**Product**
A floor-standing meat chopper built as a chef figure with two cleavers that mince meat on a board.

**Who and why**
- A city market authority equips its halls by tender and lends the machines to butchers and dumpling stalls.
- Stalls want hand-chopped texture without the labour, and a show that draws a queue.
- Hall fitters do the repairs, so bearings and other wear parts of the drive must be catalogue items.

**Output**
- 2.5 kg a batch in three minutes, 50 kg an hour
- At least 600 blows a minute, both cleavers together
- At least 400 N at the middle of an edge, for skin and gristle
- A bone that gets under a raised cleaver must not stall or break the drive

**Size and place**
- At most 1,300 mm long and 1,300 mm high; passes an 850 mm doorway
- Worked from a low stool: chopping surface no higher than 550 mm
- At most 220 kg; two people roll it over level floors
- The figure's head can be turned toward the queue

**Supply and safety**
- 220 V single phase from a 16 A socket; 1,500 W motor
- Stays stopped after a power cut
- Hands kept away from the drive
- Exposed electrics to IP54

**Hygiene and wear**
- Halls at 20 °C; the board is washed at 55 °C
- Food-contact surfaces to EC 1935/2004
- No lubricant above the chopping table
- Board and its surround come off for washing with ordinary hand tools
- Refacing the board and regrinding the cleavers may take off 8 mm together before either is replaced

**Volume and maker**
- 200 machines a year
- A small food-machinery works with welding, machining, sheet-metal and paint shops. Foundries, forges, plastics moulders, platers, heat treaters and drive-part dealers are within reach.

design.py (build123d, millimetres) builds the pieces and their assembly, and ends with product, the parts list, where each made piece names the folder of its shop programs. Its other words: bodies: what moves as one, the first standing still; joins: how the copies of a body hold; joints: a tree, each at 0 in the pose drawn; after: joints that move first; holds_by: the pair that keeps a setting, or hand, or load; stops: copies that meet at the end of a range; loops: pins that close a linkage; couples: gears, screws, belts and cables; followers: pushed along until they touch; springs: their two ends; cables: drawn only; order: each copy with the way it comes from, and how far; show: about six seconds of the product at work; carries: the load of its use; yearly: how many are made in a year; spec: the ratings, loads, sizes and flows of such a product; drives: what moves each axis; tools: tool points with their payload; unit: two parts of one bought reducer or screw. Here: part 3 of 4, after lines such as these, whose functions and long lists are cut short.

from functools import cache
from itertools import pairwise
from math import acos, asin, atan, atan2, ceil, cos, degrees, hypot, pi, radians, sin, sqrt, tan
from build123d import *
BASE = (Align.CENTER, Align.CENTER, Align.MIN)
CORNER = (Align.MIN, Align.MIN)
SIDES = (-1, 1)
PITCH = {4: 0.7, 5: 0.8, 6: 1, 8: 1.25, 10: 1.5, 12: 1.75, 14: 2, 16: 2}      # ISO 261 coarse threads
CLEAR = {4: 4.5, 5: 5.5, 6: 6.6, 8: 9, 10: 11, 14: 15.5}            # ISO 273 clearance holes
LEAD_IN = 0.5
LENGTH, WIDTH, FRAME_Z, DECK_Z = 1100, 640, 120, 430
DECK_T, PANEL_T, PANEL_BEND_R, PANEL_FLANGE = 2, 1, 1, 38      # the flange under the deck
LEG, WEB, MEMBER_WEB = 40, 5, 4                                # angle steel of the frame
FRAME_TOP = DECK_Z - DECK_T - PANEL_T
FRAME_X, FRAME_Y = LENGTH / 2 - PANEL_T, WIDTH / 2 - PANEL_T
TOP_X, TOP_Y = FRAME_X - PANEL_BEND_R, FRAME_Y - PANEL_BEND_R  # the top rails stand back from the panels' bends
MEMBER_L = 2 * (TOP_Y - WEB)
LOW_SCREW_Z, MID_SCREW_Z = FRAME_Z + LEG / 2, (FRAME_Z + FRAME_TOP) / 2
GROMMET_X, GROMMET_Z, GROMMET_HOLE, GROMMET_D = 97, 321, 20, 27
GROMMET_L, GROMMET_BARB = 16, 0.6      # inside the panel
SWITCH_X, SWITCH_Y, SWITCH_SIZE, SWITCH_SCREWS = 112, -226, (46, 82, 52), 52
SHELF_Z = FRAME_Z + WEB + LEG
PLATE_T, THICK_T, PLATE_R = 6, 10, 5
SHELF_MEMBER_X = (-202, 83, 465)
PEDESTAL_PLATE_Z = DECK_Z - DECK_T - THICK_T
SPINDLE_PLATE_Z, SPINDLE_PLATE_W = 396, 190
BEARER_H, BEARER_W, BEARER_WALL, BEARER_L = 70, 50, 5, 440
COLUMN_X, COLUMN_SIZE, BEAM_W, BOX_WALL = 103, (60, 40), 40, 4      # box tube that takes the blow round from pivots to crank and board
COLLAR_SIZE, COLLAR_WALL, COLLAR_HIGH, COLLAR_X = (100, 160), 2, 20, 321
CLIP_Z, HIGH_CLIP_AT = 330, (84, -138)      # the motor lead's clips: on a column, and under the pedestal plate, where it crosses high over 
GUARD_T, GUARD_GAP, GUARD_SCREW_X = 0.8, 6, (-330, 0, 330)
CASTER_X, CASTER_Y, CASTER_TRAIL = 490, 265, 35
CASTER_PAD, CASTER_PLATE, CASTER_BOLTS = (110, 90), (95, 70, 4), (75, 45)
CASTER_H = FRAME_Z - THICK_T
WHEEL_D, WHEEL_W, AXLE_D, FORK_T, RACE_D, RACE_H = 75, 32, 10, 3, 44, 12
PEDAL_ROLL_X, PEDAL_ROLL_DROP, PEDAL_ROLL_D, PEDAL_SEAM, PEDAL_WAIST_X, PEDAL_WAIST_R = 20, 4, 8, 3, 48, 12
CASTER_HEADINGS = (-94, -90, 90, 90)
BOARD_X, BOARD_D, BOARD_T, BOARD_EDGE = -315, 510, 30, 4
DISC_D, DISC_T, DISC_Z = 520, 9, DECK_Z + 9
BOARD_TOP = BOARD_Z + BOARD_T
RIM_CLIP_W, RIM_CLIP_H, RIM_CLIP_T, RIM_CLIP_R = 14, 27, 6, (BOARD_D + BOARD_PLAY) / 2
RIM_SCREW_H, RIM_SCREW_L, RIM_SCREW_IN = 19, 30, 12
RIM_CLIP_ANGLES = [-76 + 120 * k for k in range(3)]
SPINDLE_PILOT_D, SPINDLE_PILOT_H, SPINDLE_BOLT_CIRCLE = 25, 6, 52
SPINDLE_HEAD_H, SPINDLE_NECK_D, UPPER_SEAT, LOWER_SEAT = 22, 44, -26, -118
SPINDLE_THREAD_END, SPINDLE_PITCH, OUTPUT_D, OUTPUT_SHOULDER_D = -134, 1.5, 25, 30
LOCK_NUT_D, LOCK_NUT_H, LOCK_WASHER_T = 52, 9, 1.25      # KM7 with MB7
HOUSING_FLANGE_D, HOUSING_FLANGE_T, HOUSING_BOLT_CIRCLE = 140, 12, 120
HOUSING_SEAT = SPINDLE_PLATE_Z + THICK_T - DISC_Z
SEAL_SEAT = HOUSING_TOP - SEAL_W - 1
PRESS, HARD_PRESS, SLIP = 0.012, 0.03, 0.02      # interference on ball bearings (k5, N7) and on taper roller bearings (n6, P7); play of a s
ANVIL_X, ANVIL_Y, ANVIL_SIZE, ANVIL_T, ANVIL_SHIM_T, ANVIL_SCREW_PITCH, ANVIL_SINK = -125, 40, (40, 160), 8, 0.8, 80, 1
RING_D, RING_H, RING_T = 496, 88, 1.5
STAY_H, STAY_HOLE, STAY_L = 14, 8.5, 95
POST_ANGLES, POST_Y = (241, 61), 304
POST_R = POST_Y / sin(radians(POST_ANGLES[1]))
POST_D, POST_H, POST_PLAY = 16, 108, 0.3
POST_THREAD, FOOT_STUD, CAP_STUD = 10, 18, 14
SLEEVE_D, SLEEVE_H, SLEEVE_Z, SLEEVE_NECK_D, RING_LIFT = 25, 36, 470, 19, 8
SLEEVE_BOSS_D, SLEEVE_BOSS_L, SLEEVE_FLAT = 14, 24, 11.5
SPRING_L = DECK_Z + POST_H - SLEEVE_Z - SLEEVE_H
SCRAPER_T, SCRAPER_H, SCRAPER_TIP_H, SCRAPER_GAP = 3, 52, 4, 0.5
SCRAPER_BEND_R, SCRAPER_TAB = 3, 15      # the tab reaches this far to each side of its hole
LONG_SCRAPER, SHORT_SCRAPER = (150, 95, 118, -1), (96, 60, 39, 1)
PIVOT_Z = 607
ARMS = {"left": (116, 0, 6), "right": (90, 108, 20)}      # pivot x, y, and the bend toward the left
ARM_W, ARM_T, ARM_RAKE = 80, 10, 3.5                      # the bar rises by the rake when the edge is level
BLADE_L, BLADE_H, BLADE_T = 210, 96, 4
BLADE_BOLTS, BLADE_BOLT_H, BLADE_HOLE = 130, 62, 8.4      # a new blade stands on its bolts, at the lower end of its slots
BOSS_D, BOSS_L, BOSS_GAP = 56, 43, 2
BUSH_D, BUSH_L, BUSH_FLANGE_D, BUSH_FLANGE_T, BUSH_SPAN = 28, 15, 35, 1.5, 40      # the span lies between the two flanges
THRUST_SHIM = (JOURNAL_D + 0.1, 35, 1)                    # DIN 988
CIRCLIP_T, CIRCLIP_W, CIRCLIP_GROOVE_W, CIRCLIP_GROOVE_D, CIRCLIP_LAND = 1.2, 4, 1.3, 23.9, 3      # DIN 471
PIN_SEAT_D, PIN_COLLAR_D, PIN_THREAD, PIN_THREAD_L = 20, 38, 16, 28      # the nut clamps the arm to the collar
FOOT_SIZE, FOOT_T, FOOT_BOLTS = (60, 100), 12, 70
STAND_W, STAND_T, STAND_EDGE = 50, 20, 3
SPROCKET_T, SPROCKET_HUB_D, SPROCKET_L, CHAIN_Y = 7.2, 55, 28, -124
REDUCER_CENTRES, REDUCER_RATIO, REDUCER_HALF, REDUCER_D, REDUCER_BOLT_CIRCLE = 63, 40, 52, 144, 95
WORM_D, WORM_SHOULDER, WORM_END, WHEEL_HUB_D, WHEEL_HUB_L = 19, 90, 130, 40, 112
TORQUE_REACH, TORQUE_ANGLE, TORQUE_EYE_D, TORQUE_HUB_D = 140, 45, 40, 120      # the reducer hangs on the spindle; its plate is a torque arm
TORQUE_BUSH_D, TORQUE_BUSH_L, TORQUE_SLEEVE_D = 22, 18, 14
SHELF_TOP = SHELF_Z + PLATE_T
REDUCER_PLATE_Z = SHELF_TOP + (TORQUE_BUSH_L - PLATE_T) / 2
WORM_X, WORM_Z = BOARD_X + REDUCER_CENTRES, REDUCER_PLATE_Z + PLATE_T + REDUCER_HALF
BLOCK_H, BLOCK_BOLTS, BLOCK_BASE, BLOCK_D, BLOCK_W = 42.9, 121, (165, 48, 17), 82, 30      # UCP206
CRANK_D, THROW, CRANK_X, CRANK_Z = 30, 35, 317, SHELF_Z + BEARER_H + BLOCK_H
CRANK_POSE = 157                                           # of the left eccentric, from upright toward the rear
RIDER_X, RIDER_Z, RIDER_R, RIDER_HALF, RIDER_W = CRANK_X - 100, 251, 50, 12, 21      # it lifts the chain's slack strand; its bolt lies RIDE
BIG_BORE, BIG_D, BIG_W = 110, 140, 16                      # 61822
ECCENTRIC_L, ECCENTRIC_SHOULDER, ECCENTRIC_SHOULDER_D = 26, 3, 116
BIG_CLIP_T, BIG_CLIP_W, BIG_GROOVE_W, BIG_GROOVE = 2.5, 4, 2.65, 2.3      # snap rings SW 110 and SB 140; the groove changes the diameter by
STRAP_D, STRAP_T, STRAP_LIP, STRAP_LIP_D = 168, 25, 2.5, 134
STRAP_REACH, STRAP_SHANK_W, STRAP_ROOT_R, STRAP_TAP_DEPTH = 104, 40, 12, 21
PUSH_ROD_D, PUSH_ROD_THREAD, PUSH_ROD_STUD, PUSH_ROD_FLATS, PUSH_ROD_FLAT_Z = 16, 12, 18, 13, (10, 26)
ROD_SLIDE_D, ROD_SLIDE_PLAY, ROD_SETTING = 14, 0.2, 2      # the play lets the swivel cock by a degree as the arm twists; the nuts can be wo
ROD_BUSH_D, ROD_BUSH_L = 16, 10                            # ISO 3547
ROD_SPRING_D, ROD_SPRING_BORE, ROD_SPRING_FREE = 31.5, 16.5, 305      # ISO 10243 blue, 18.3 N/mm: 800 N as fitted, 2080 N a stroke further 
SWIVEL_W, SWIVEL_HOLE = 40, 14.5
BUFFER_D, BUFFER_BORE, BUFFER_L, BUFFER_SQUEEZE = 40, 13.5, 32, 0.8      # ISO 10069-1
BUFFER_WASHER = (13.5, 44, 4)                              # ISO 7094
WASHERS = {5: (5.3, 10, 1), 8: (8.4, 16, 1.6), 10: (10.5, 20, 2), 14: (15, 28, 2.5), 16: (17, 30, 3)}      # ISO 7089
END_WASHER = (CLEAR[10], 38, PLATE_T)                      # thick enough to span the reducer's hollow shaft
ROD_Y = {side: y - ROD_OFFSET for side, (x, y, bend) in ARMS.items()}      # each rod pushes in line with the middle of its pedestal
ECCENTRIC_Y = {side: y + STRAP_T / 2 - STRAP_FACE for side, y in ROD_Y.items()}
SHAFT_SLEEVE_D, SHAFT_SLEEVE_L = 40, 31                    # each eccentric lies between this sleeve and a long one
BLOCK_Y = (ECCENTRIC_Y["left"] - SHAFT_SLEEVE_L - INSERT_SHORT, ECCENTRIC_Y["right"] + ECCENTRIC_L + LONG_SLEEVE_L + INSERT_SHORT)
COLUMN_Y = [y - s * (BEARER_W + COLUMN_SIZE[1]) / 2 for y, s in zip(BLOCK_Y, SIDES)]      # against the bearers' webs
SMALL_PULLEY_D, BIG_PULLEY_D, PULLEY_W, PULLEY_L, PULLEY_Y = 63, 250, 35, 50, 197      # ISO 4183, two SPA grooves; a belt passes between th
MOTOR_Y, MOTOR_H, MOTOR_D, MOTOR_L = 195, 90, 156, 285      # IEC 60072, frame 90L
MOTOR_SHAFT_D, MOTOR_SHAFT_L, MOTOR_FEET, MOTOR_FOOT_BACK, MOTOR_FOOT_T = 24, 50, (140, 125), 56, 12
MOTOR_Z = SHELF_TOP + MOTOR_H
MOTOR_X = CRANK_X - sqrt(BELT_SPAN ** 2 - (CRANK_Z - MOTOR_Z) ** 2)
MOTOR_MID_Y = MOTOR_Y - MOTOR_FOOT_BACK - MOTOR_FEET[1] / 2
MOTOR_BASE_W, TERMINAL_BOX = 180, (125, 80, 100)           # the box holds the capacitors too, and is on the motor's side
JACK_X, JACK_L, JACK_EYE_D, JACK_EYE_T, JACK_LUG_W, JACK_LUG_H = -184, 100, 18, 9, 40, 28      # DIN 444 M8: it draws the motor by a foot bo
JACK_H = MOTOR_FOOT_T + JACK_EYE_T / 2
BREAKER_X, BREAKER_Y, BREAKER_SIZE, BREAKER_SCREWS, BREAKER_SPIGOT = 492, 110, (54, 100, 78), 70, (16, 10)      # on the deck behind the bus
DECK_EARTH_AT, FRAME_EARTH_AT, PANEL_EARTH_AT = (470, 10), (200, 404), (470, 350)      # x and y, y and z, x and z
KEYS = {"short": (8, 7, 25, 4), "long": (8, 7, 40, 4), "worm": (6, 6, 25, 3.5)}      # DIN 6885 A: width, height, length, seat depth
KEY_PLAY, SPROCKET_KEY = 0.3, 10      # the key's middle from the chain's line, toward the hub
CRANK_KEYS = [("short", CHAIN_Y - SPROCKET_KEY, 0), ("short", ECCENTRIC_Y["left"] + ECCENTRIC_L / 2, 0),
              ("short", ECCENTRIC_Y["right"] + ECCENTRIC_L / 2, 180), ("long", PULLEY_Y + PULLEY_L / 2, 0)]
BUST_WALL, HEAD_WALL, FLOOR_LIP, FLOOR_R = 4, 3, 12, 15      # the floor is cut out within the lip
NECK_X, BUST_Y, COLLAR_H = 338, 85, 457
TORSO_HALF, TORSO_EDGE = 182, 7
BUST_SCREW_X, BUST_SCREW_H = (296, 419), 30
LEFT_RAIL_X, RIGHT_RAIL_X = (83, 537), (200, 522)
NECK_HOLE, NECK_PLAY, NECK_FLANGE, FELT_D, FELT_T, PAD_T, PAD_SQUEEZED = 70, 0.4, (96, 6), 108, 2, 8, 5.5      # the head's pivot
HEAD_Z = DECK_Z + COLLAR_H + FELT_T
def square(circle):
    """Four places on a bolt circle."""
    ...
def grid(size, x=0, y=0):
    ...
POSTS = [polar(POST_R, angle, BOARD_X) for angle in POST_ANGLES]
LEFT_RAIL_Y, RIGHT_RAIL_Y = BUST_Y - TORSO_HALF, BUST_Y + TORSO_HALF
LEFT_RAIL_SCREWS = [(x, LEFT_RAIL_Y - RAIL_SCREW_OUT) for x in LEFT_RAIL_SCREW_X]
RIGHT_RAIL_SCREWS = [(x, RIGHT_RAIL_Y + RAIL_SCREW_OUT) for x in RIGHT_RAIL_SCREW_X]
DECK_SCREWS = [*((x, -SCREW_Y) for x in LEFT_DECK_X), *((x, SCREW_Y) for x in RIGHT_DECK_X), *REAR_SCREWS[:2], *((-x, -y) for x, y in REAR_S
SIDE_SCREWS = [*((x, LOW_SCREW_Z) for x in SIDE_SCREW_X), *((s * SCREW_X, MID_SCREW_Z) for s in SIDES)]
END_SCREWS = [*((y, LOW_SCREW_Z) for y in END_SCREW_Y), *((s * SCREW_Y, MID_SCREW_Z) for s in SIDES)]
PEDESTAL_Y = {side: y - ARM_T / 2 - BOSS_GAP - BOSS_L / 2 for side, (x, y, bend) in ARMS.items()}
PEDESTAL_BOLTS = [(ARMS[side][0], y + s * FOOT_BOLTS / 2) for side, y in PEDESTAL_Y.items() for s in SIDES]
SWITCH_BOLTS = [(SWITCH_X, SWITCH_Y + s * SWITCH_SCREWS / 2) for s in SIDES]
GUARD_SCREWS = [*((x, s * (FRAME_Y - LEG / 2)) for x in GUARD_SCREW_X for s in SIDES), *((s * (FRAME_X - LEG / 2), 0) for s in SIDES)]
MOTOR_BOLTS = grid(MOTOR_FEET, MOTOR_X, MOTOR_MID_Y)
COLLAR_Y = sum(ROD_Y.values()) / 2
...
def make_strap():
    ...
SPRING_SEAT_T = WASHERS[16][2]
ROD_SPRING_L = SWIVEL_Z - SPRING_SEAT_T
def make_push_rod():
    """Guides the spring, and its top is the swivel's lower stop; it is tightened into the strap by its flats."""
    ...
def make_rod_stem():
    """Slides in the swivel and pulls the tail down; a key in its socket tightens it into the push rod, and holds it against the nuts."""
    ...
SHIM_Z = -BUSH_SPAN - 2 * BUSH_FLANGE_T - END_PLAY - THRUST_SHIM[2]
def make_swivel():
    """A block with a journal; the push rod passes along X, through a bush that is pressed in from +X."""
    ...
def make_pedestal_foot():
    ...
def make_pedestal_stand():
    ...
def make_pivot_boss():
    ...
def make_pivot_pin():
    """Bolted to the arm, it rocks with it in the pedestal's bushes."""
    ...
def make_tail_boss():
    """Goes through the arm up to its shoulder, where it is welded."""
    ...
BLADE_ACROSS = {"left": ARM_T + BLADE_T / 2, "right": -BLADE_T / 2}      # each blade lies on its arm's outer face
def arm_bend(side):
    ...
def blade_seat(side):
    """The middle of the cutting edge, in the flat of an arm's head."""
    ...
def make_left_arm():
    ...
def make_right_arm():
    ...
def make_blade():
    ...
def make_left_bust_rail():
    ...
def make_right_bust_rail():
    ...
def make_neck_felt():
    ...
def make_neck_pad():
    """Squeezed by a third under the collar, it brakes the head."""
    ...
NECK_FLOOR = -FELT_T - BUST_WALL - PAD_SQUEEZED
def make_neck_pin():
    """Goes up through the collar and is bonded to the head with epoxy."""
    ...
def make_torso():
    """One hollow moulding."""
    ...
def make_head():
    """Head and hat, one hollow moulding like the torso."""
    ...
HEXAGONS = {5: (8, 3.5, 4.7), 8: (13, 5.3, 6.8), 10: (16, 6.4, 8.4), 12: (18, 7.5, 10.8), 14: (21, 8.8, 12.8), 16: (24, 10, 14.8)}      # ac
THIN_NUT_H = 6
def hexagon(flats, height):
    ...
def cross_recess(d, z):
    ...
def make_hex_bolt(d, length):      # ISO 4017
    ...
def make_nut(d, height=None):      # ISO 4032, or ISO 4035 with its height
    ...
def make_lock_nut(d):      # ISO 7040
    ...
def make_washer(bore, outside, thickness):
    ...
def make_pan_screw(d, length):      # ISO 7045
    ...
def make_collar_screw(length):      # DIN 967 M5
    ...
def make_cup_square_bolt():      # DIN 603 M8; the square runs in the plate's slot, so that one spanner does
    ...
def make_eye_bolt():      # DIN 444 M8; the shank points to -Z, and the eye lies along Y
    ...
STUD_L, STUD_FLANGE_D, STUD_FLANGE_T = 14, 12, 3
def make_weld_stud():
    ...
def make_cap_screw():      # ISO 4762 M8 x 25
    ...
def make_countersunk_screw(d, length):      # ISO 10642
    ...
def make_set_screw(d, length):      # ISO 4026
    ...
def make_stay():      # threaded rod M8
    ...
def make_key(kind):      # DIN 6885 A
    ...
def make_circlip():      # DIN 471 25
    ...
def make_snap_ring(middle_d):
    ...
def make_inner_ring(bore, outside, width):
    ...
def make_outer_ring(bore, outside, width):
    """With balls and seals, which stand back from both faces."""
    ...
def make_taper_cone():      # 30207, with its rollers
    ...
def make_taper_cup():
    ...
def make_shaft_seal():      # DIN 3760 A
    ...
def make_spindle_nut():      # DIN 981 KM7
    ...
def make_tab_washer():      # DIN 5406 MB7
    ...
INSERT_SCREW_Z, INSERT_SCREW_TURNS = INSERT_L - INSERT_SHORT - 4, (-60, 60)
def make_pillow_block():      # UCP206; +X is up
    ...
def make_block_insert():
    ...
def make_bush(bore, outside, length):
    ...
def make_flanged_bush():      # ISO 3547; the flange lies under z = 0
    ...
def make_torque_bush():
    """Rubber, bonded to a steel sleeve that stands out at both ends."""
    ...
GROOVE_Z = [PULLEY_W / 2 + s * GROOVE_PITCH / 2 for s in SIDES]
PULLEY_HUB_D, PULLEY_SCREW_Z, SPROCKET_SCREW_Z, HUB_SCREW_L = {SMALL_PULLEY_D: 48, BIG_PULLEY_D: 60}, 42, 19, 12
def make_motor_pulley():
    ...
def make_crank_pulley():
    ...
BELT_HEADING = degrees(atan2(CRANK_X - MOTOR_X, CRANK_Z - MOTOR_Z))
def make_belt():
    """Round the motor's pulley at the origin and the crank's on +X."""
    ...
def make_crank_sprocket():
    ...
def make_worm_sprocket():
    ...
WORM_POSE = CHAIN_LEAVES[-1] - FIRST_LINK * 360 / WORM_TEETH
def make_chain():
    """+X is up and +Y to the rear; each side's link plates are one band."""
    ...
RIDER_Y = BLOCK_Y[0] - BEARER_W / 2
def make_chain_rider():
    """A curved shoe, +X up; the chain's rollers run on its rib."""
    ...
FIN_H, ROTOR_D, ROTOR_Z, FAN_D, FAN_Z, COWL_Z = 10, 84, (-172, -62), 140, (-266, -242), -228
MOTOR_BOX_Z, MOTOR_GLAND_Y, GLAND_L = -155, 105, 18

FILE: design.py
def make_motor():
    """Frame 90L on feet; the shaft leaves toward +Z, and +X is up."""
    middle, cowl, seat = MOTOR_MID_Y - MOTOR_Y, MOTOR_D + 2 * FIN_H, MOTOR_SHAFT_D + 1.1
    with BuildPart() as motor:
        revolve(half_section([(0, -MOTOR_L), (cowl, -MOTOR_L, 18), (cowl, -210), (MOTOR_D, -210), (MOTOR_D, -8, 12), (60, -8), (56, -1), (seat, -1),
                              (seat, -30), (MOTOR_D - 20, -30), (MOTOR_D - 20, ROTOR_Z[1]), (ROTOR_D + 0.6, ROTOR_Z[1]), (ROTOR_D + 0.6, ROTOR_Z[0]),
                              (MOTOR_D - 20, ROTOR_Z[0]), (MOTOR_D - 20, -205), (seat, -205), (seat, COWL_Z), (cowl - 4, COWL_Z), (cowl - 4, 2 - MOTOR_L, 17), (0, 2 - MOTOR_L)]), Axis.Z)
        with BuildSketch(Plane.XY.offset(-MOTOR_L)):      # the fan's grille
            with PolarLocations(42, 18):
                SlotOverall(44, 5)
        extrude(amount=2, mode=Mode.SUBTRACT)
        with Locations((0, 0, middle)):
            with PolarLocations(MOTOR_D / 2, 17, -112, 224, endpoint=True):
                Box(2 * FIN_H - 1, 3, 170)
        with Locations((-MOTOR_H, 0, middle)):
            feet = (Align.MIN, Align.CENTER, Align.CENTER)
            Box(MOTOR_FOOT_T, MOTOR_BASE_W, MOTOR_FEET[1] + 35, align=feet)
            Box(MOTOR_FOOT_T + 10, MOTOR_BASE_W, 30, align=feet)
            Box(MOTOR_FOOT_T + 8, MOTOR_BASE_W / 2, MOTOR_FEET[1] + 35, align=feet)
        with BuildSketch(Plane.YZ.offset(-MOTOR_H)):
            with Locations(grid(MOTOR_FEET, 0, middle)):
                Circle(5)
        extrude(amount=MOTOR_FOOT_T, mode=Mode.SUBTRACT)
        with BuildSketch(Plane.XZ.offset(-TERMINAL_BOX[0])):
            with Locations((0, MOTOR_BOX_Z)):
                RectangleRounded(*TERMINAL_BOX[1:], 8)
        extrude(amount=TERMINAL_BOX[0] - MOTOR_D / 2 + 10)
        with Locations(Plane((TERMINAL_BOX[1] / 2, MOTOR_GLAND_Y, MOTOR_BOX_Z), z_dir=(1, 0, 0))):
            Cylinder(11, GLAND_L, align=BASE)
    return motor.part


MOTOR_KEY_Z = PULLEY_Y + PULLEY_L / 2 - MOTOR_Y


def make_motor_rotor():
    journal = MOTOR_SHAFT_D + 1
    with BuildPart() as rotor:
        revolve(half_section([(0, FAN_Z[0]), (journal, FAN_Z[0]), (journal, ROTOR_Z[0]), (ROTOR_D, ROTOR_Z[0]), (ROTOR_D, ROTOR_Z[1]), (journal, ROTOR_Z[1]),
                              (journal, 0), (MOTOR_SHAFT_D, 0), (MOTOR_SHAFT_D, MOTOR_SHAFT_L, 1), (0, MOTOR_SHAFT_L)]), Axis.Z)
        with BuildSketch(Plane.XY.offset(FAN_Z[0])):
            with PolarLocations(FAN_D / 4, 7):
                Rectangle(FAN_D / 2, 2)
        extrude(amount=FAN_Z[1] - FAN_Z[0])
        extrude(key_seat("long", MOTOR_SHAFT_D, MOTOR_KEY_Z), MOTOR_SHAFT_D, mode=Mode.SUBTRACT)
    return rotor.part


WORM_WHEEL_D, WORM_WHEEL_W, WORM_BLANK_D, WORM_BLANK_L, WORM_BACK, REDUCER_THREAD = 100, 24, 25, 60, 66, 16


def make_reducer():
    """Size 63 worm reducer, its hollow output upright at the origin."""
    worm = Plane((REDUCER_CENTRES, 0, 0), z_dir=(0, 1, 0))
    with BuildPart() as case:
        Cylinder(REDUCER_D / 2, 2 * REDUCER_HALF - 20)
        Cylinder(REDUCER_BOLT_CIRCLE / 2 + 10, 2 * REDUCER_HALF)
        with Locations((REDUCER_CENTRES, 0)):
            with GridLocations(0, 22, 1, 7):
                Box(78, 4, 2 * REDUCER_HALF - 12)
            Box(68, REDUCER_D, 68)
        with Locations(worm.offset(1 - WORM_SHOULDER)):
            Cylinder(28, WORM_SHOULDER, align=BASE)
        Hole(WHEEL_HUB_D / 2 + 0.05)
        Cylinder(WORM_WHEEL_D / 2 + 2, WORM_WHEEL_W + 0.2, mode=Mode.SUBTRACT)
        with Locations(worm.offset(-WORM_SHOULDER)):
            Cylinder(WORM_D / 2 + 0.55, WORM_SHOULDER + WORM_BACK, align=BASE, mode=Mode.SUBTRACT)
        with Locations(worm):
            Cylinder(WORM_BLANK_D / 2 + 2, WORM_BLANK_L + 0.2, mode=Mode.SUBTRACT)
        with Locations([(x, y, -REDUCER_HALF) for x, y in square(REDUCER_BOLT_CIRCLE)]):
            Cylinder(4, REDUCER_THREAD, align=BASE, mode=Mode.SUBTRACT)
    return case.part


def make_reducer_worm():
    half, journal = WORM_BLANK_L / 2, WORM_D + 1
    with BuildPart() as worm:
        revolve(half_section([(0, -WORM_END), (WORM_D, -WORM_END, 1), (WORM_D, -WORM_SHOULDER), (journal, -WORM_SHOULDER), (journal, -half), (WORM_BLANK_D, -half),
                              (WORM_BLANK_D, half), (journal, half), (journal, WORM_BACK), (0, WORM_BACK)]), Axis.Z)
        extrude(key_seat("worm", WORM_D, CHAIN_Y + SPROCKET_KEY), WORM_D, mode=Mode.SUBTRACT)
    return worm.part


def make_reducer_wheel():
    with BuildPart() as wheel:
        Cylinder(WHEEL_HUB_D / 2, WHEEL_HUB_L)
        Cylinder(WORM_WHEEL_D / 2, WORM_WHEEL_W)
        extrude(keyed_bore("long", OUTPUT_D), 2 * REDUCER_HALF, both=True, mode=Mode.SUBTRACT)
    return wheel.part


# ---------------------------------------------------------------- casters

FORK_TOP = CASTER_H - CASTER_PLATE[2] - RACE_H / 2
FORK_HALF = WHEEL_W / 2 + 1 + FORK_T


def make_caster_plate():
    with BuildPart() as plate:
        with BuildSketch(Plane.XY.offset(CASTER_H)):
            RectangleRounded(*CASTER_PLATE[:2], 8)
            with Locations(grid(CASTER_BOLTS)):
                Circle(CLEAR[8] / 2, mode=Mode.SUBTRACT)
        extrude(amount=-CASTER_PLATE[2])
        head = FORK_TOP - RACE_H / 2
        revolve(half_section([(0, head - 3), (22, head - 3, 1), (22, head), (12, head), (12, FORK_TOP), (RACE_D, FORK_TOP), (RACE_D, CASTER_H - 1), (0, CASTER_H - 1)]), Axis.Z)
    return plate.part


def caster_fork(braked):
    """It trails toward +X."""
    hub, crown = (CASTER_TRAIL, WHEEL_D / 2), FORK_TOP - RACE_H / 2
    with BuildPart() as fork:
        with BuildSketch(Plane.XZ):
            Polygon((-RACE_D / 2, FORK_TOP), (-RACE_D / 2, crown - 8), (hub[0] - 11, hub[1] - 6), (hub[0] + 12, hub[1]), (hub[0] + 8, crown - 6), (RACE_D / 2 + 6, FORK_TOP), align=None)
            with Locations(hub):
                Circle(13)
        extrude(amount=FORK_HALF, both=True)
        Box(4 * WHEEL_D, 2 * (FORK_HALF - FORK_T), crown, align=BASE, mode=Mode.SUBTRACT)
        with Locations((0, 0, crown)):
            Cylinder(6.05, RACE_H, align=BASE, mode=Mode.SUBTRACT)
        with Locations(Plane((hub[0], 0, hub[1]), z_dir=(0, 1, 0))):
            Cylinder(AXLE_D / 2, 2 * FORK_HALF)
        with Locations([Plane((hub[0], s * FORK_HALF, hub[1]), z_dir=(0, s, 0)) for s in SIDES]):
            add(hexagon(*HEXAGONS[10][:2]))
        if braked:
            with BuildSketch(Plane.XZ):      # the brake's pedal, released; part of the fork
                Polygon((hub[0], crown - 6), (hub[0] + 36, crown - 16), (hub[0] + 72, crown - 24), (hub[0] + 72, crown - 18), (hub[0] + 36, crown - 8), (hub[0], crown + 1), align=None)
            extrude(amount=FORK_HALF + 2, both=True)
            fillet([e for e in fork.edges().filter_by(Axis.Z) if e.center().X > hub[0] + 70], 9)
            with Locations(Plane((hub[0] + PEDAL_ROLL_X, 0, crown - PEDAL_ROLL_DROP), x_dir=(1, 0, 0), z_dir=(0, 1, 0))):      # the roll that it hinges on, and the seam beside it
                Cylinder(PEDAL_ROLL_D / 2, 2 * FORK_HALF)
                with Locations((PEDAL_ROLL_D / 2 + PEDAL_SEAM, 0)):
                    Box(PEDAL_SEAM, PEDAL_ROLL_D, 2 * FORK_HALF - 4, mode=Mode.SUBTRACT)
            with Locations([(hub[0] + PEDAL_WAIST_X, s * (FORK_HALF + PEDAL_WAIST_R - 1), crown - 14) for s in SIDES]):
                Cylinder(PEDAL_WAIST_R, 20, mode=Mode.SUBTRACT)
    return fork.part


def make_braked_fork():
    return caster_fork(True)


def make_plain_fork():
    return caster_fork(False)


def make_caster_wheel():
    half = WHEEL_W / 2
    with BuildPart() as wheel:
        face = [(AXLE_D + 0.1, half + 0.9), (22, half + 0.9), (26, half - 5), (WHEEL_D - 22, half - 5), (WHEEL_D - 18, half), (WHEEL_D, half, 4)]
        revolve(half_section([*((p[0], -p[1], *p[2:]) for p in face), *face[::-1]]), Axis.Z)
    return wheel.part


# ---------------------------------------------------------------- electrics

LEAD_D, LEAD_H, BUTTON_SIZE, BUTTON_Y = 9, 15, (20, 19, 7), (0, -21)
WHITE_LEAD_D, EARTH_WIRE_D = 8, 3.5
SWITCH_THREAD, SWITCH_WELL, BUTTON_TRAVEL = 10, 7, 3
SWITCH_SEAM_H, SWITCH_SEAM, NAME_PLATE, NAME_PLATE_Y = 6, 0.6, (28, 16, 0.5), 26

def make_switch_box():
    with BuildPart() as box:
        with BuildSketch():
            RectangleRounded(*SWITCH_SIZE[:2], 5)
        extrude(amount=SWITCH_SIZE[2] - 2)
        fillet(box.edges().group_by(Axis.Z)[-1], 3)
        with Locations((0, sum(BUTTON_Y) / 2, SWITCH_SIZE[2] - 2)):      # bezel round the buttons
            Box(BUTTON_SIZE[0] + 11, 2 * BUTTON_SIZE[1] + 12, 2, align=BASE)
        with Locations((0, NAME_PLATE_Y, SWITCH_SIZE[2] - 2)):
            Box(*NAME_PLATE, align=BASE)
        with BuildSketch(Plane.XY.offset(SWITCH_SEAM_H)):      # the seam between base and cover
            RectangleRounded(*SWITCH_SIZE[:2], 5)
            offset(amount=-SWITCH_SEAM, mode=Mode.SUBTRACT)
        extrude(amount=SWITCH_SEAM, mode=Mode.SUBTRACT)
        with Locations([(0, y, SWITCH_SIZE[2] - SWITCH_WELL) for y in BUTTON_Y]):
            Box(BUTTON_SIZE[0] + 0.2, BUTTON_SIZE[1] + 0.2, SWITCH_WELL, align=BASE, mode=Mode.SUBTRACT)
        for s in SIDES:      # cover screws, and the mouths for the leads
            with Locations(Plane((0, s * SWITCH_SIZE[1] / 2, LEAD_H + 12), z_dir=(0, s, 0))):
                Cylinder(3.5, 2, align=BASE)
                add(extrude(cross_recess(4, 2), -1.5, mode=Mode.PRIVATE), mode=Mode.SUBTRACT)
            with Locations(Plane((0, s * SWITCH_SIZE[1] / 2, LEAD_H), z_dir=(0, s, 0))):
                Hole(LEAD_D / 2 + 1, 2)
        with GridLocations(0, SWITCH_SCREWS, 1, 2):
            Cylinder(2, SWITCH_THREAD, align=BASE, mode=Mode.SUBTRACT)
    return box.part


def make_switch_button():
    with BuildPart() as button:
        Box(*BUTTON_SIZE, align=BASE)
        chamfer(button.edges().group_by(Axis.Z)[-1], 1)
    return button.part


def make_grommet():
    """A strain relief: its two halves are closed on the lead with pliers, kink it, and snap into the panel. The kink isn't drawn."""
    with BuildPart() as grommet:
        revolve(half_section([(WHITE_LEAD_D, -3, LEAD_IN), (GROMMET_D, -3, 1.5), (GROMMET_D, 0), (GROMMET_HOLE, 0), (GROMMET_HOLE, PANEL_T), (GROMMET_HOLE + 2 * GROMMET_BARB, PANEL_T),
                              (GROMMET_HOLE - 3, GROMMET_L), (WHITE_LEAD_D, GROMMET_L, LEAD_IN)]), Axis.Z)
    return grommet.part


PLUG_AT, PLUG_L, PLUG_H, PLUG_WELL = (-100, 260), 130, 70, 36      # the height is that of the bayonet ring, on which the plug lies
PLUG_PROFILE = [(0, 0), (28, 0, 2), (28, 26), (52, 34), (52, 78), (PLUG_H, 78, 2), (PLUG_H, 106, 2), (46, 106), (46, PLUG_L, 1), (40, PLUG_L),
                (40, PLUG_L - PLUG_WELL), (0, PLUG_L - PLUG_WELL)]


def make_plug():
    """IEC 60309 three-pin plug with a bayonet ring; the lead leaves toward -Z."""
    with BuildPart() as plug:
        revolve(half_section(PLUG_PROFILE), Axis.Z)
        with Locations((0, 0, PLUG_L - PLUG_WELL)):
            with PolarLocations(10, 3):
                Cylinder(2.5, PLUG_WELL - 3, align=BASE)
    return plug.part


BREAKER_GLAND_H, BREAKER_FLAP = 20, (42, 60, 8)


def make_breaker_box():
    """Lies on its back, with lever and test button under a clear flap; the earth wires leave by the spigot."""
    width, length, height = BREAKER_SIZE
    with BuildPart() as box:
        with BuildSketch():
            RectangleRounded(width, length, 6)
        extrude(amount=height)
        with Locations((0, 0, height)):
            Box(*BREAKER_FLAP, align=BASE)
        with Locations([Plane((0, s * length / 2, BREAKER_GLAND_H), z_dir=(0, s, 0)) for s in SIDES]):
            Cylinder(11, GLAND_L, align=BASE)
        Cylinder(BREAKER_SPIGOT[0] / 2, BREAKER_SPIGOT[1], align=(Align.CENTER, Align.CENTER, Align.MAX))
        with GridLocations(0, BREAKER_SCREWS, 1, 2):
            Cylinder(2, SWITCH_THREAD, align=BASE, mode=Mode.SUBTRACT)
    return box.part


CLIP_REACH, CLIP_T, LUG_T, LUG_L = 16, 1, 1, 20
SERRATED_WASHER = (5.3, 10, 0.6)      # DIN 6798 A


def make_cable_clip():
    """A P-clip; the lead runs along Y."""
    with BuildPart() as clip:
        with BuildSketch(Plane.XZ):
            with Locations((CLIP_REACH, WHITE_LEAD_D / 2 + CLIP_T)):
                Circle(WHITE_LEAD_D / 2 + CLIP_T)
            with Locations((-7, 0)):
                Rectangle(CLIP_REACH + 7, 2 * CLIP_T, align=CORNER)
            with Locations((CLIP_REACH, WHITE_LEAD_D / 2 + CLIP_T)):
                Circle(WHITE_LEAD_D / 2, mode=Mode.SUBTRACT)
        extrude(amount=7, both=True)
        Hole(CLEAR[6] / 2)
    return clip.part


def make_earth_lug():
    with BuildPart() as lug:
        add(make_washer(*WASHERS[5][:2], LUG_T))
        with Locations((LUG_L / 2 - 1, 0)):
            Box(LUG_L / 2, 5, LUG_T, align=BASE)
        with Locations((0.75 * LUG_L, 0)):
            Box(LUG_L / 2, 5, 5, align=BASE)
    return lug.part


# ---------------------------------------------------------------- places

FLIP = Rot(180, 0, 0)


def up(z):
    return Pos(0, 0, z)


def facing(origin, way):
    return Plane(origin, z_dir=way).location


def on_y(x, y, z, turn=0, way=1):
    """+Z along the machine's y, and +X turned from upright toward the rear."""
    return Plane((x, y, z), x_dir=(sin(radians(turn)), 0, cos(radians(turn))), z_dir=(0, way, 0)).location


def radial(radius, z=0, turn=0):
    """+Z out from an axis, +X along it."""
    return Rot(0, 0, turn) * Plane((radius, 0, z), x_dir=(0, 0, 1), z_dir=(1, 0, 0)).location


def key_at(kind, shaft_d, z, turn=0):
    return radial(shaft_d / 2 - KEYS[kind][3], z, turn)


def hub_screw_at(kind, shaft_d, z):
    return radial(keyway_top(kind, shaft_d) - KEY_PLAY + HUB_SCREW_L, z)


def side(turn, distance, z):
    """On one of the cabinet's sides, with +X along it and +Y inward: 0 left, 90 rear, 180 right, 270 front."""
    return Rot(0, 0, turn) * Pos(0, -distance, z)


def panel_at(turn, distance):
    return side(turn, distance, PANEL_BEND_Z) * Plane((0, 0, 0), x_dir=(0, 0, -1), z_dir=(0, 1, 0)).location


def member_at(x, top, way=1):
    return Plane((x, 0, top), x_dir=(0, way, 0), z_dir=(0, 0, -1)).location


def point(place):
    return list(place.position)


def way_of(place, sign=1):
    return list(Plane(place).z_dir * sign)


X, Y, Z = [1, 0, 0], [0, 1, 0], [0, 0, 1]
NEAR, DOWN = [0, -1, 0], [0, 0, -1]
CORNERS = [(-1, -1), (1, -1), (1, 1), (-1, 1)]
MEMBERS = [*(member_at(x, SHELF_Z) for x in SHELF_MEMBER_X), member_at(BOARD_X - SPINDLE_PLATE_W / 2, PEDESTAL_PLATE_Z, -1)]
BEAM_Z = PEDESTAL_PLATE_Z - BEAM_W / 2
BEARERS = [Plane((CRANK_X, y - s * BEARER_W / 2, SHELF_Z + BEARER_H / 2), x_dir=(-s, 0, 0), z_dir=(0, s, 0)).location for y, s in zip(BLOCK_Y, SIDES)]
PANEL_SIDES = [(0, WIDTH / 2, SIDE_SCREWS), (180, WIDTH / 2, SIDE_SCREWS), (90, LENGTH / 2, END_SCREWS), (270, LENGTH / 2, END_SCREWS)]
PANEL_SCREWS = [side(turn, distance, z) * Pos(along, 0) * Rot(90, 0, 0) for turn, distance, screws in PANEL_SIDES for along, z in screws]
CASTERS = [Pos(i * CASTER_X, j * CASTER_Y) for i, j in [(-1, -1), (-1, 1), (1, -1), (1, 1)]]
FORKS = [place * Rot(0, 0, heading) for place, heading in zip(CASTERS, CASTER_HEADINGS)]
WHEELS = [fork * facing((CASTER_TRAIL, 0, WHEEL_D / 2), Y) for fork in FORKS]

CRANK = on_y(CRANK_X, 0, CRANK_Z, CRANK_POSE)
WORM = on_y(WORM_X, 0, WORM_Z, WORM_POSE)
MOTOR = on_y(MOTOR_X, MOTOR_Y, MOTOR_Z)
REDUCER = Pos(BOARD_X, 0, WORM_Z)
REDUCER_BOLTS = [Pos(BOARD_X + x, y, REDUCER_PLATE_Z) * FLIP for x, y in square(REDUCER_BOLT_CIRCLE)]
TORQUE_BUSH = Pos(*TORQUE_AT, SHELF_TOP)
HUB_END = REDUCER * up(-WHEEL_HUB_L / 2) * FLIP
BLOCKS = [on_y(CRANK_X, y, CRANK_Z, way=s) for y, s in zip(BLOCK_Y, SIDES)]
BLOCK_FEET = [Pos(CRANK_X + s * BLOCK_BOLTS / 2, y, CRANK_Z - BLOCK_H) for y in BLOCK_Y for s in SIDES]
JACK_AT = MOTOR_BOLTS[1]      # the front foot at the pulley's end
MOTOR_WASHERS = [Pos(*at, SHELF_TOP + MOTOR_FOOT_T + JACK_EYE_T * (at == JACK_AT)) for at in MOTOR_BOLTS]
JACK = Plane((*JACK_AT, SHELF_TOP + JACK_H), x_dir=Y, z_dir=X).location
JACK_WASHER = JACK * up(JACK_X - JACK_AT[0]) * FLIP
WORM_SPROCKET, CRANK_SPROCKET = WORM * up(CHAIN_Y - SPROCKET_T / 2), CRANK * up(CHAIN_Y + SPROCKET_T / 2) * FLIP
RIDER = on_y(RIDER_X, RIDER_Y, RIDER_Z, way=-1)
INSERT_SCREWS = [place * radial(CRANK_D / 2 + 6, INSERT_SCREW_Z, turn) for place in BLOCKS for turn in INSERT_SCREW_TURNS]
ECCENTRICS = [on_y(x, ECCENTRIC_Y[s], z, THROW_POSE[s]) for s, (x, z) in BIG_END.items()]
TAILS = {s: tail_eye(s, LIFT[s]) for s in ARMS}
RODS = [on_y(x, ROD_Y[s], z, degrees(atan2(TAILS[s][0] - x, TAILS[s][1] - z)), -1) for s, (x, z) in BIG_END.items()]
ROD_FEET = [rod * Rot(0, 90, 0) * up(STRAP_REACH) for rod in RODS]
ROD_EYES = [foot * up(rod_length(s) - STRAP_REACH) for foot, s in zip(ROD_FEET, ARMS)]
SWIVELS = [rod * Pos(rod_length(s), 0, -SWIVEL_W / 2) for rod, s in zip(RODS, ARMS)]
BUFFER_TOPS = [eye * up(SWIVEL_W / 2 + BUFFER_L - BUFFER_SQUEEZE) for eye in ROD_EYES]

SPINDLE = Pos(BOARD_X, 0, DISC_Z)
TAPERS = [SPINDLE * up(UPPER_SEAT) * FLIP, SPINDLE * up(LOWER_SEAT)]
ANVIL = Pos(ANVIL_X, ANVIL_Y, DECK_Z)
RIM_CLIPS = [SPINDLE * Rot(0, 0, angle) * Plane.YZ.offset(RIM_CLIP_R).location for angle in RIM_CLIP_ANGLES]
POST_FEET = [Pos(x, y, DECK_Z) for x, y in POSTS]
SLEEVES = [Pos(x, y, SLEEVE_Z) * Rot(0, 0, angle + 180) for (x, y), angle in zip(POSTS, POST_ANGLES)]
STAYS = [Pos(BOARD_X, 0, BOARD_TOP + STAY_H) * radial(0, 0, angle) for angle in POST_ANGLES]
TAB_R = sqrt((RING_D / 2 - RING_T) ** 2 - SCRAPER_TAB ** 2)
BOSS_END_R = POST_R - SLEEVE_FLAT - SLEEVE_BOSS_L
SCRAPERS = [Pos(BOARD_X, 0, BOARD_TOP + STAY_H) * Rot(0, 0, angle) * Plane((TAB_R, 0, 0), x_dir=(0, way, 0), z_dir=(-1, 0, 0)).location
            for angle, (*_, way) in zip(POST_ANGLES, (LONG_SCRAPER, SHORT_SCRAPER))]

PIVOTS = [on_y(ARMS[s][0], y - BOSS_L / 2, PIVOT_Z) for s, y in PEDESTAL_Y.items()]
PIVOT_PINS = [pivot * up(BUSH_SPAN + BUSH_FLANGE_T) for pivot in PIVOTS]
JOURNALS = PIVOT_PINS + SWIVELS
BUSHES = [journal * seat for journal in JOURNALS for seat in (up(-BUSH_FLANGE_T) * FLIP, up(-BUSH_FLANGE_T - BUSH_SPAN))]
PIVOT_NUT_Z = BOSS_L + BOSS_GAP + ARM_T
LEVERS = {s: Pos(x, y, PIVOT_Z) * Rot(0, ARM_RAKE + LIFT[s], 0) * Rot(90, 0, 0) * up(-ARM_T / 2) for s, (x, y, bend) in ARMS.items()}
BLADES = [LEVERS[s] * beyond_bend(*arm_bend(s)) * blade_seat(s) * up(BLADE_ACROSS[s]) for s in ARMS]
BLADE_NUTS = [blade * Pos(s * BLADE_BOLTS / 2, BLADE_BOLT_H) * turn * up(BLADE_T / 2) for blade, turn in zip(BLADES, (Location(), FLIP)) for s in SIDES]

HEAD = Pos(NECK_X, BUST_Y, HEAD_Z)
BUST_WASHER = (5.3, 15, 1.2)
BUST_SCREWS = [facing((x, BUST_Y + s * (TORSO_HALF - BUST_WALL), DECK_Z + BUST_SCREW_H), (0, -s, 0)) for s in SIDES for x in BUST_SCREW_X]
SWITCH = Pos(SWITCH_X, SWITCH_Y, DECK_Z)
BUTTONS = {name: SWITCH * Pos(0, y, SWITCH_SIZE[2] - SWITCH_WELL + BUTTON_TRAVEL) for name, y in zip(("start", "stop"), BUTTON_Y)}
BREAKER = Pos(BREAKER_X, BREAKER_Y, DECK_Z)
CLIPS = [Plane((COLUMN_FRONT, COLUMN_Y[0], CLIP_Z), x_dir=Z, z_dir=(-1, 0, 0)).location, Plane((*HIGH_CLIP_AT, PEDESTAL_PLATE_Z), x_dir=(-1, 0, 0), z_dir=DOWN).location]
EARTH_STUDS = [Plane((TOP_X - WEB, *FRAME_EARTH_AT), x_dir=Y, z_dir=X).location, Plane((*DECK_EARTH_AT, DECK_Z - DECK_T), x_dir=NEAR, z_dir=Z).location,
               Plane((PANEL_EARTH_AT[0], -FRAME_Y, PANEL_EARTH_AT[1]), x_dir=(-1, 0, 0), z_dir=NEAR).location]
EARTH_LUGS = [place * up(-STUD_FLANGE_T) * Rot(0, 180, 0) for place in EARTH_STUDS]

if __name__ == "__main__":
    big_bearing = (BIG_BORE, BIG_D, BIG_W)
    assembly = Compound(children=[
        *[side(turn, FRAME_Y, FRAME_Z) * make_side_bottom_rail() for turn in (0, 180)],  # Side bottom rail
        *[side(turn, FRAME_X, FRAME_Z) * make_end_bottom_rail() for turn in (90, 270)],  # End bottom rail
        *[Pos(i * FRAME_X, j * FRAME_Y, MID_SCREW_Z) * Rot(0, 0, 90 * k) * on_y(0, 0, 0) * make_upright() for k, (i, j) in enumerate(CORNERS)],  # Upright
        side(0, TOP_Y, FRAME_TOP) * Rot(0, 180, 0) * make_left_top_rail(),  # Left top rail-1
        side(180, TOP_Y, FRAME_TOP) * Rot(0, 180, 0) * make_right_top_rail(),  # Right top rail-1
        *[side(turn, TOP_X, FRAME_TOP) * Rot(0, 180, 0) * make_end_top_rail() for turn in (90, 270)],  # End top rail
        *[place * make_cross_member() for place in MEMBERS],  # Cross member
        *[Pos(COLUMN_X, y, SHELF_Z) * make_column() for y in COLUMN_Y],  # Column
        *[Pos(TIE_BACK, y, BEAM_Z) * Rot(0, 90, 0) * make_spine() for y in COLUMN_Y],  # Spine
        Pos(TIE_BACK - BEAM_W / 2, MEMBER_L / 2, BEAM_Z) * Rot(90, 0, 0) * make_tie_beam(),  # Tie beam-1
        *[place * make_bearer() for place in BEARERS],  # Bearer
        *[place * up(-BEARER_WALL) * FLIP * make_nut(14) for place in BLOCK_FEET],  # Block nut
        *[Pos(x, y, FRAME_TOP - WEB) * FLIP * make_nut(POST_THREAD) for x, y in POSTS],  # Post nut
        up(SHELF_Z) * make_motor_plate(),  # Motor plate-1
        up(PEDESTAL_PLATE_Z) * make_anvil_plate(),  # Anvil plate-1
        up(PEDESTAL_PLATE_Z) * make_pedestal_plate(),  # Pedestal plate-1
        Pos(BOARD_X, 0, SPINDLE_PLATE_Z) * make_spindle_plate(),  # Spindle plate-1
        Pos(RIDER_X, RIDER_Y + PLATE_T, SHELF_Z + BEARER_H) * Rot(90, 0, 0) * make_rider_lug(),  # Rider lug-1
        Pos(JACK_X, JACK_AT[1], SHELF_TOP) * Plane.YZ.location * make_jack_lug(),  # Jack lug-1
        *[place * up(CASTER_H) * make_caster_pad() for place in CASTERS],  # Caster pad

        *[place * make_caster_plate() for place in CASTERS],  # Caster plate
        *[place * make_braked_fork() for place in FORKS[:2]],  # Braked fork
        *[place * make_plain_fork() for place in FORKS[2:]],  # Plain fork
        *[place * make_caster_wheel() for place in WHEELS],  # Caster wheel
        *[place * Pos(x, y, CASTER_H - CASTER_PLATE[2]) * FLIP * make_hex_bolt(8, 12) for place in CASTERS for x, y in grid(CASTER_BOLTS)],  # Caster bolt

        MOTOR * make_motor(),  # Motor-1
        MOTOR * make_motor_rotor(),  # Motor rotor-1
        MOTOR * up(PULLEY_Y - MOTOR_Y) * make_motor_pulley(),  # Motor pulley-1
        *[Pos(x, y, SHELF_Z) * FLIP * make_cup_square_bolt() for x, y in MOTOR_BOLTS],  # Motor bolt
        *[place * make_washer(*WASHERS[8]) for place in MOTOR_WASHERS],  # Motor washer
        *[place * up(WASHERS[8][2]) * make_lock_nut(8) for place in MOTOR_WASHERS],  # Motor nut
        JACK * make_eye_bolt(),  # Jack screw-1
        JACK_WASHER * make_washer(*WASHERS[8]),  # Jack washer-1
        JACK_WASHER * up(WASHERS[8][2]) * make_lock_nut(8),  # Jack nut-1
        *[on_y(MOTOR_X, PULLEY_Y + z, MOTOR_Z, BELT_HEADING) * make_belt() for z in GROOVE_Z],  # Belt

        CRANK * make_crankshaft(),  # Crankshaft-1
        *[place * make_eccentric() for place in ECCENTRICS],  # Eccentric
        *[CRANK * up(y - SHAFT_SLEEVE_L) * make_shaft_sleeve() for y in ECCENTRIC_Y.values()],  # Shaft sleeve
        *[CRANK * up(y + ECCENTRIC_L) * make_long_sleeve() for y in ECCENTRIC_Y.values()],  # Long sleeve
        *[CRANK * key_at(kind, CRANK_D, y, turn) * make_key(kind) for kind, y, turn in CRANK_KEYS[:3]],  # Short key
        CRANK * key_at("long", CRANK_D, CRANK_KEYS[3][1]) * make_key("long"),  # Long key-1
        MOTOR * key_at("long", MOTOR_SHAFT_D, MOTOR_KEY_Z) * make_key("long"),  # Long key-2
        REDUCER * key_at("long", OUTPUT_D, 0) * make_key("long"),  # Long key-3
        WORM * key_at("worm", WORM_D, CHAIN_Y + SPROCKET_KEY) * make_key("worm"),  # Worm key-1
        *[place * make_pillow_block() for place in BLOCKS],  # Pillow block
        *[place * make_block_insert() for place in BLOCKS],  # Block insert
        *[place * make_set_screw(6, 6) for place in INSERT_SCREWS],  # Insert screw
        *[place * up(BLOCK_BASE[2]) * make_washer(*WASHERS[14]) for place in BLOCK_FEET],  # Block washer
        *[place * up(BLOCK_BASE[2] + WASHERS[14][2]) * make_hex_bolt(14, 40) for place in BLOCK_FEET],  # Block bolt
        CRANK * up(PULLEY_Y) * make_crank_pulley(),  # Crank pulley-1
        CRANK_SPROCKET * make_crank_sprocket(),  # Crank sprocket-1
        CRANK * hub_screw_at("long", CRANK_D, PULLEY_Y + PULLEY_SCREW_Z) * make_set_screw(8, HUB_SCREW_L),  # Hub screw-1
        CRANK_SPROCKET * hub_screw_at("short", CRANK_D, SPROCKET_SCREW_Z) * make_set_screw(8, HUB_SCREW_L),  # Hub screw-2
        MOTOR * hub_screw_at("long", MOTOR_SHAFT_D, PULLEY_Y - MOTOR_Y + PULLEY_SCREW_Z) * make_set_screw(8, HUB_SCREW_L),  # Hub screw-3
        WORM_SPROCKET * hub_screw_at("worm", WORM_D, SPROCKET_SCREW_Z) * make_set_screw(8, HUB_SCREW_L),  # Hub screw-4
        *[place * up(ECCENTRIC_SHOULDER) * make_inner_ring(*big_bearing) for place in ECCENTRICS],  # Big end inner ring
        *[place * up(ECCENTRIC_SHOULDER) * make_outer_ring(*big_bearing) for place in ECCENTRICS],  # Big end outer ring
        *[place * up(ECCENTRIC_GROOVE) * make_snap_ring(BIG_BORE - BIG_GROOVE + BIG_CLIP_W) for place in ECCENTRICS],  # Eccentric snap ring
        *[place * up(-STRAP_T / 2) * make_strap() for place in RODS],  # Strap
        *[place * up(STRAP_GROOVE - STRAP_T / 2) * make_snap_ring(BIG_D + BIG_GROOVE - BIG_CLIP_W) for place in RODS],  # Strap snap ring
        *[place * make_push_rod() for place in ROD_FEET],  # Push rod
        *[place * make_rod_stem() for place in ROD_FEET],  # Rod stem
        *[place * make_washer(*WASHERS[16]) for place in ROD_FEET],  # Spring seat
        *[place * up(SPRING_SEAT_T) * make_washer(ROD_SPRING_BORE, ROD_SPRING_D, ROD_SPRING_L) for place in ROD_FEET],  # Rod spring
        *[place * make_swivel() for place in SWIVELS],  # Swivel
        *[place * up(-ROD_BUSH_L / 2) * make_bush(ROD_SLIDE_D, ROD_BUSH_D + SLIP, ROD_BUSH_L) for place in ROD_EYES],  # Rod bush
        *[place * FLIP * make_bush(BUFFER_BORE, BUFFER_D, BUFFER_L - BUFFER_SQUEEZE) for place in BUFFER_TOPS],  # Buffer
        *[place * make_washer(*BUFFER_WASHER) for place in BUFFER_TOPS],  # Buffer washer
        *[place * up(BUFFER_WASHER[2]) * make_nut(PUSH_ROD_THREAD) for place in BUFFER_TOPS],  # Rod nut
        *[place * up(BUFFER_WASHER[2] + HEXAGONS[PUSH_ROD_THREAD][2]) * make_nut(PUSH_ROD_THREAD, THIN_NUT_H) for place in BUFFER_TOPS],  # Upper rod nut

        REDUCER * make_reducer(),  # Reducer-1
        WORM * make_reducer_worm(),  # Reducer worm-1
        REDUCER * make_reducer_wheel(),  # Reducer wheel-1
        Pos(BOARD_X, 0, REDUCER_PLATE_Z) * Rot(0, 0, TORQUE_ANGLE) * make_reducer_plate(),  # Reducer plate-1
        TORQUE_BUSH * make_torque_bush(),  # Torque bush-1
        TORQUE_BUSH * up(-PLATE_T) * FLIP * make_cup_square_bolt(),  # Torque bolt-1
        TORQUE_BUSH * up(TORQUE_BUSH_L) * make_washer(*WASHERS[8]),  # Torque washer-1
        TORQUE_BUSH * up(TORQUE_BUSH_L + WASHERS[8][2]) * make_lock_nut(8),  # Torque nut-1
        HUB_END * make_end_washer(),  # End washer-1
        HUB_END * up(END_WASHER[2]) * make_hex_bolt(10, 25),  # End bolt-1
        *[place * make_washer(*WASHERS[8]) for place in REDUCER_BOLTS],  # Reducer washer
        *[place * up(WASHERS[8][2]) * make_hex_bolt(8, 20) for place in REDUCER_BOLTS],  # Reducer bolt
        WORM_SPROCKET * make_worm_sprocket(),  # Worm sprocket-1
        on_y(0, CHAIN_Y, 0) * make_chain(),  # Chain-1
        RIDER * make_chain_rider(),  # Chain rider-1
        RIDER * up(-PLATE_T) * FLIP * make_cup_square_bolt(),  # Rider bolt-1
        RIDER * up(RIDER_W) * make_washer(*WASHERS[8]),  # Rider washer-1
        RIDER * up(RIDER_W + WASHERS[8][2]) * make_lock_nut(8),  # Rider nut-1

        SPINDLE * make_spindle_housing(),  # Spindle housing-1
        SPINDLE * make_spindle(),  # Spindle-1
        *[place * make_taper_cone() for place in TAPERS],  # Taper cone
        *[place * make_taper_cup() for place in TAPERS],  # Taper cup
        SPINDLE * up(SEAL_SEAT) * make_shaft_seal(),  # Shaft seal-1
        SPINDLE * up(LOWER_SEAT - LOCK_WASHER_T) * make_tab_washer(),  # Tab washer-1
        SPINDLE * up(LOWER_SEAT - LOCK_WASHER_T - LOCK_NUT_H) * make_spindle_nut(),  # Spindle nut-1
        *[SPINDLE * Pos(x, y, HOUSING_SEAT + HOUSING_FLANGE_T) * make_cap_screw() for x, y in square(HOUSING_BOLT_CIRCLE)],  # Housing screw

        BREAKER * make_breaker_box(),  # Breaker box-1
        *[Pos(x, y, DECK_Z - DECK_T) * FLIP * make_pan_screw(4, 10) for x, y in BREAKER_BOLTS],  # Breaker screw
        *[place * make_weld_stud() for place in EARTH_STUDS],  # Earth stud
        *[place * make_earth_lug() for place in EARTH_LUGS],  # Earth lug
        *[place * up(LUG_T) * make_washer(*SERRATED_WASHER) for place in EARTH_LUGS],  # Earth washer
        *[place * up(LUG_T + SERRATED_WASHER[2]) * make_lock_nut(5) for place in EARTH_LUGS],  # Earth nut
        *[place * make_cable_clip() for place in CLIPS],  # Cable clip
        *[place * up(2 * CLIP_T) * make_pan_screw(6, 10) for place in CLIPS],  # Clip screw

        panel_at(0, WIDTH / 2) * make_left_panel(),  # Left panel-1
        panel_at(180, WIDTH / 2) * make_right_panel(),  # Right panel-1
        *[panel_at(turn, LENGTH / 2) * make_end_panel() for turn in (90, 270)],  # End panel
        *[place * make_collar_screw(8) for place in PANEL_SCREWS],  # Panel screw
        up(FRAME_Z - GUARD_T) * make_floor_guard(),  # Floor guard-1
        *[Pos(x, y, FRAME_Z - GUARD_T) * FLIP * make_collar_screw(8) for x, y in GUARD_SCREWS],  # Guard screw
        facing((GROMMET_X, -WIDTH / 2, GROMMET_Z), Y) * make_grommet(),  # Grommet-1
        up(DECK_Z - DECK_T) * make_deck(),  # Deck-1
        Pos(COLLAR_X, COLLAR_Y, DECK_Z) * make_rod_collar(),  # Rod collar-1
        Pos(BOARD_X, 0, DECK_Z) * make_spindle_collar(),  # Spindle collar-1
        ANVIL * make_anvil_shim(),  # Anvil shim-1
        ANVIL * up(ANVIL_SHIM_T) * make_anvil_pad(),  # Anvil pad-1
        *[Pos(x, y, DECK_Z + ANVIL_SHIM_T + ANVIL_T - ANVIL_SINK - 0.03) * make_countersunk_screw(6, 20) for x, y in ANVIL_SCREWS],  # Anvil screw
        *[Pos(x, y, DECK_Z) * make_collar_screw(10) for x, y in DECK_SCREWS],  # Deck screw
        SWITCH * make_switch_box(),  # Switch box-1
        BUTTONS["start"] * make_switch_button(),  # Start button-1
        BUTTONS["stop"] * make_switch_button(),  # Stop button-1
        *[Pos(x, y, DECK_Z - DECK_T) * FLIP * make_pan_screw(4, 10) for x, y in SWITCH_BOLTS],  # Switch screw
        facing((*PLUG_AT, PLUG_H / 2), (-1, 0, 0)) * make_plug(),  # Plug-1

        SPINDLE * make_carrier_disc(),  # Carrier disc-1
        *[SPINDLE * Pos(x, y, DISC_T - 0.04) * make_countersunk_screw(8, 20) for x, y in square(SPINDLE_BOLT_CIRCLE)],  # Disc screw
        *[place * make_rim_clip() for place in RIM_CLIPS],  # Rim clip
        *[place * Pos(0, RIM_SCREW_H, RIM_SCREW_L - RIM_SCREW_IN) * make_set_screw(6, RIM_SCREW_L) for place in RIM_CLIPS],  # Rim screw
        SPINDLE * up(DISC_T) * make_board(),  # Board-1
        Pos(BOARD_X, 0, BOARD_TOP) * Rot(0, 0, POST_ANGLES[1] - 90) * make_ring(),  # Ring-1
        SCRAPERS[0] * make_long_scraper(),  # Long scraper-1
        SCRAPERS[1] * make_short_scraper(),  # Short scraper-1
        *[place * up(TAB_R - SCRAPER_T - HEXAGONS[8][2] - 2 + STAY_L) * make_stay() for place in STAYS],  # Stay
        *[place * up(r) * make_nut(8) for place in STAYS for r in (BOSS_END_R - HEXAGONS[8][2], RING_D / 2, TAB_R - SCRAPER_T - HEXAGONS[8][2])],  # Stay nut
        *[place * up(BOSS_END_R) * make_sleeve_boss() for place in STAYS],  # Sleeve boss
        SLEEVES[0] * make_post_sleeve(),  # Post sleeve-1
        SLEEVES[1] * make_far_sleeve(),  # Far sleeve-1
        POST_FEET[0] * make_post(),  # Post-1
        POST_FEET[1] * make_far_post(),  # Far post-1
        *[place * up(POST_H - SPRING_L) * make_ring_spring() for place in POST_FEET],  # Ring spring
        POST_FEET[0] * up(POST_H) * make_post_cap(),  # Post cap-1
        POST_FEET[1] * up(POST_H) * make_far_cap(),  # Far cap-1

        *[Pos(ARMS[s][0], y, DECK_Z) * make_pedestal_foot() for s, y in PEDESTAL_Y.items()],  # Pedestal foot
        *[Pos(ARMS[s][0], y + STAND_T / 2, DECK_Z + FOOT_T) * Rot(90, 0, 0) * make_pedestal_stand() for s, y in PEDESTAL_Y.items()],  # Pedestal stand
        *[place * make_pivot_boss() for place in PIVOTS],  # Pivot boss
        *[Pos(x, y, DECK_Z + FOOT_T) * make_washer(*WASHERS[10]) for x, y in PEDESTAL_BOLTS],  # Pedestal washer
        *[Pos(x, y, DECK_Z + FOOT_T + WASHERS[10][2]) * make_hex_bolt(10, 25) for x, y in PEDESTAL_BOLTS],  # Pedestal bolt
        *[place * make_flanged_bush() for place in BUSHES],  # Flanged bush
        *[place * up(SHIM_Z) * make_washer(*THRUST_SHIM) for place in JOURNALS],  # Thrust shim
        *[place * up(SHIM_Z - CIRCLIP_T) * make_circlip() for place in JOURNALS],  # Pivot circlip
        *[place * make_pivot_pin() for place in PIVOT_PINS],  # Pivot pin
        *[place * up(PIVOT_NUT_Z) * make_washer(*WASHERS[PIN_THREAD]) for place in PIVOTS],  # Pivot washer
        *[place * up(PIVOT_NUT_Z + WASHERS[PIN_THREAD][2]) * make_lock_nut(PIN_THREAD) for place in PIVOTS],  # Pivot nut
        LEVERS["left"] * make_left_arm(),  # Left arm-1
        LEVERS["right"] * make_right_arm(),  # Right arm-1
        *[place * up(-BUSH_FLANGE_T) * FLIP * make_tail_boss() for place in SWIVELS],  # Tail boss
        *[place * make_blade() for place in BLADES],  # Blade
        *[place * up(-BLADE_T - ARM_T) * FLIP * make_hex_bolt(8, 30) for place in BLADE_NUTS],  # Blade bolt
        *[place * make_washer(*WASHERS[8]) for place in BLADE_NUTS],  # Blade washer
        *[place * up(WASHERS[8][2]) * make_lock_nut(8) for place in BLADE_NUTS],  # Blade nut

        Pos(NECK_X, BUST_Y, DECK_Z) * make_torso(),  # Torso-1
        Pos(sum(LEFT_RAIL_X) / 2, LEFT_RAIL_Y, DECK_Z) * Rot(0, 0, 180) * make_left_bust_rail(),  # Left bust rail-1
        Pos(sum(RIGHT_RAIL_X) / 2, RIGHT_RAIL_Y, DECK_Z) * make_right_bust_rail(),  # Right bust rail-1
        *[place * make_washer(*BUST_WASHER) for place in BUST_SCREWS],  # Bust washer
        *[place * up(BUST_WASHER[2]) * make_pan_screw(5, 25) for place in BUST_SCREWS],  # Bust screw
        *[Pos(x, y, DECK_Z + WEB) * make_collar_screw(16) for x, y in LEFT_RAIL_SCREWS + RIGHT_RAIL_SCREWS],  # Rail screw
        HEAD * make_head(),  # Head-1
        HEAD * up(-FELT_T) * make_neck_felt(),  # Neck felt-1
        HEAD * up(NECK_FLOOR) * make_neck_pad(),  # Neck pad-1
        HEAD * make_neck_pin(),  # Neck pin-1
    ])


# ---------------------------------------------------------------- product

STEEL, STAINLESS, SHAFT_STEEL, SHAFTING = "mild steel S235", "stainless steel 304", "steel C45", "hardened shaft steel"
FRAME_PAINT, BRIGHT = "#56606a paint", "stainless steel"
YELLOW_ZINC = "brass"      # steel with yellow-passivated zinc


def made(material, finish, *names):
    return {name: {"folder": name.lower().replace(" ", "_"), "material": material, "finish": finish} for name in names}


def thread(d, start, end, male=False, pitch=None):
    return {"male": male, "d": d, "pitch": pitch or PITCH[d], "from": list(start), "to": list(end)}
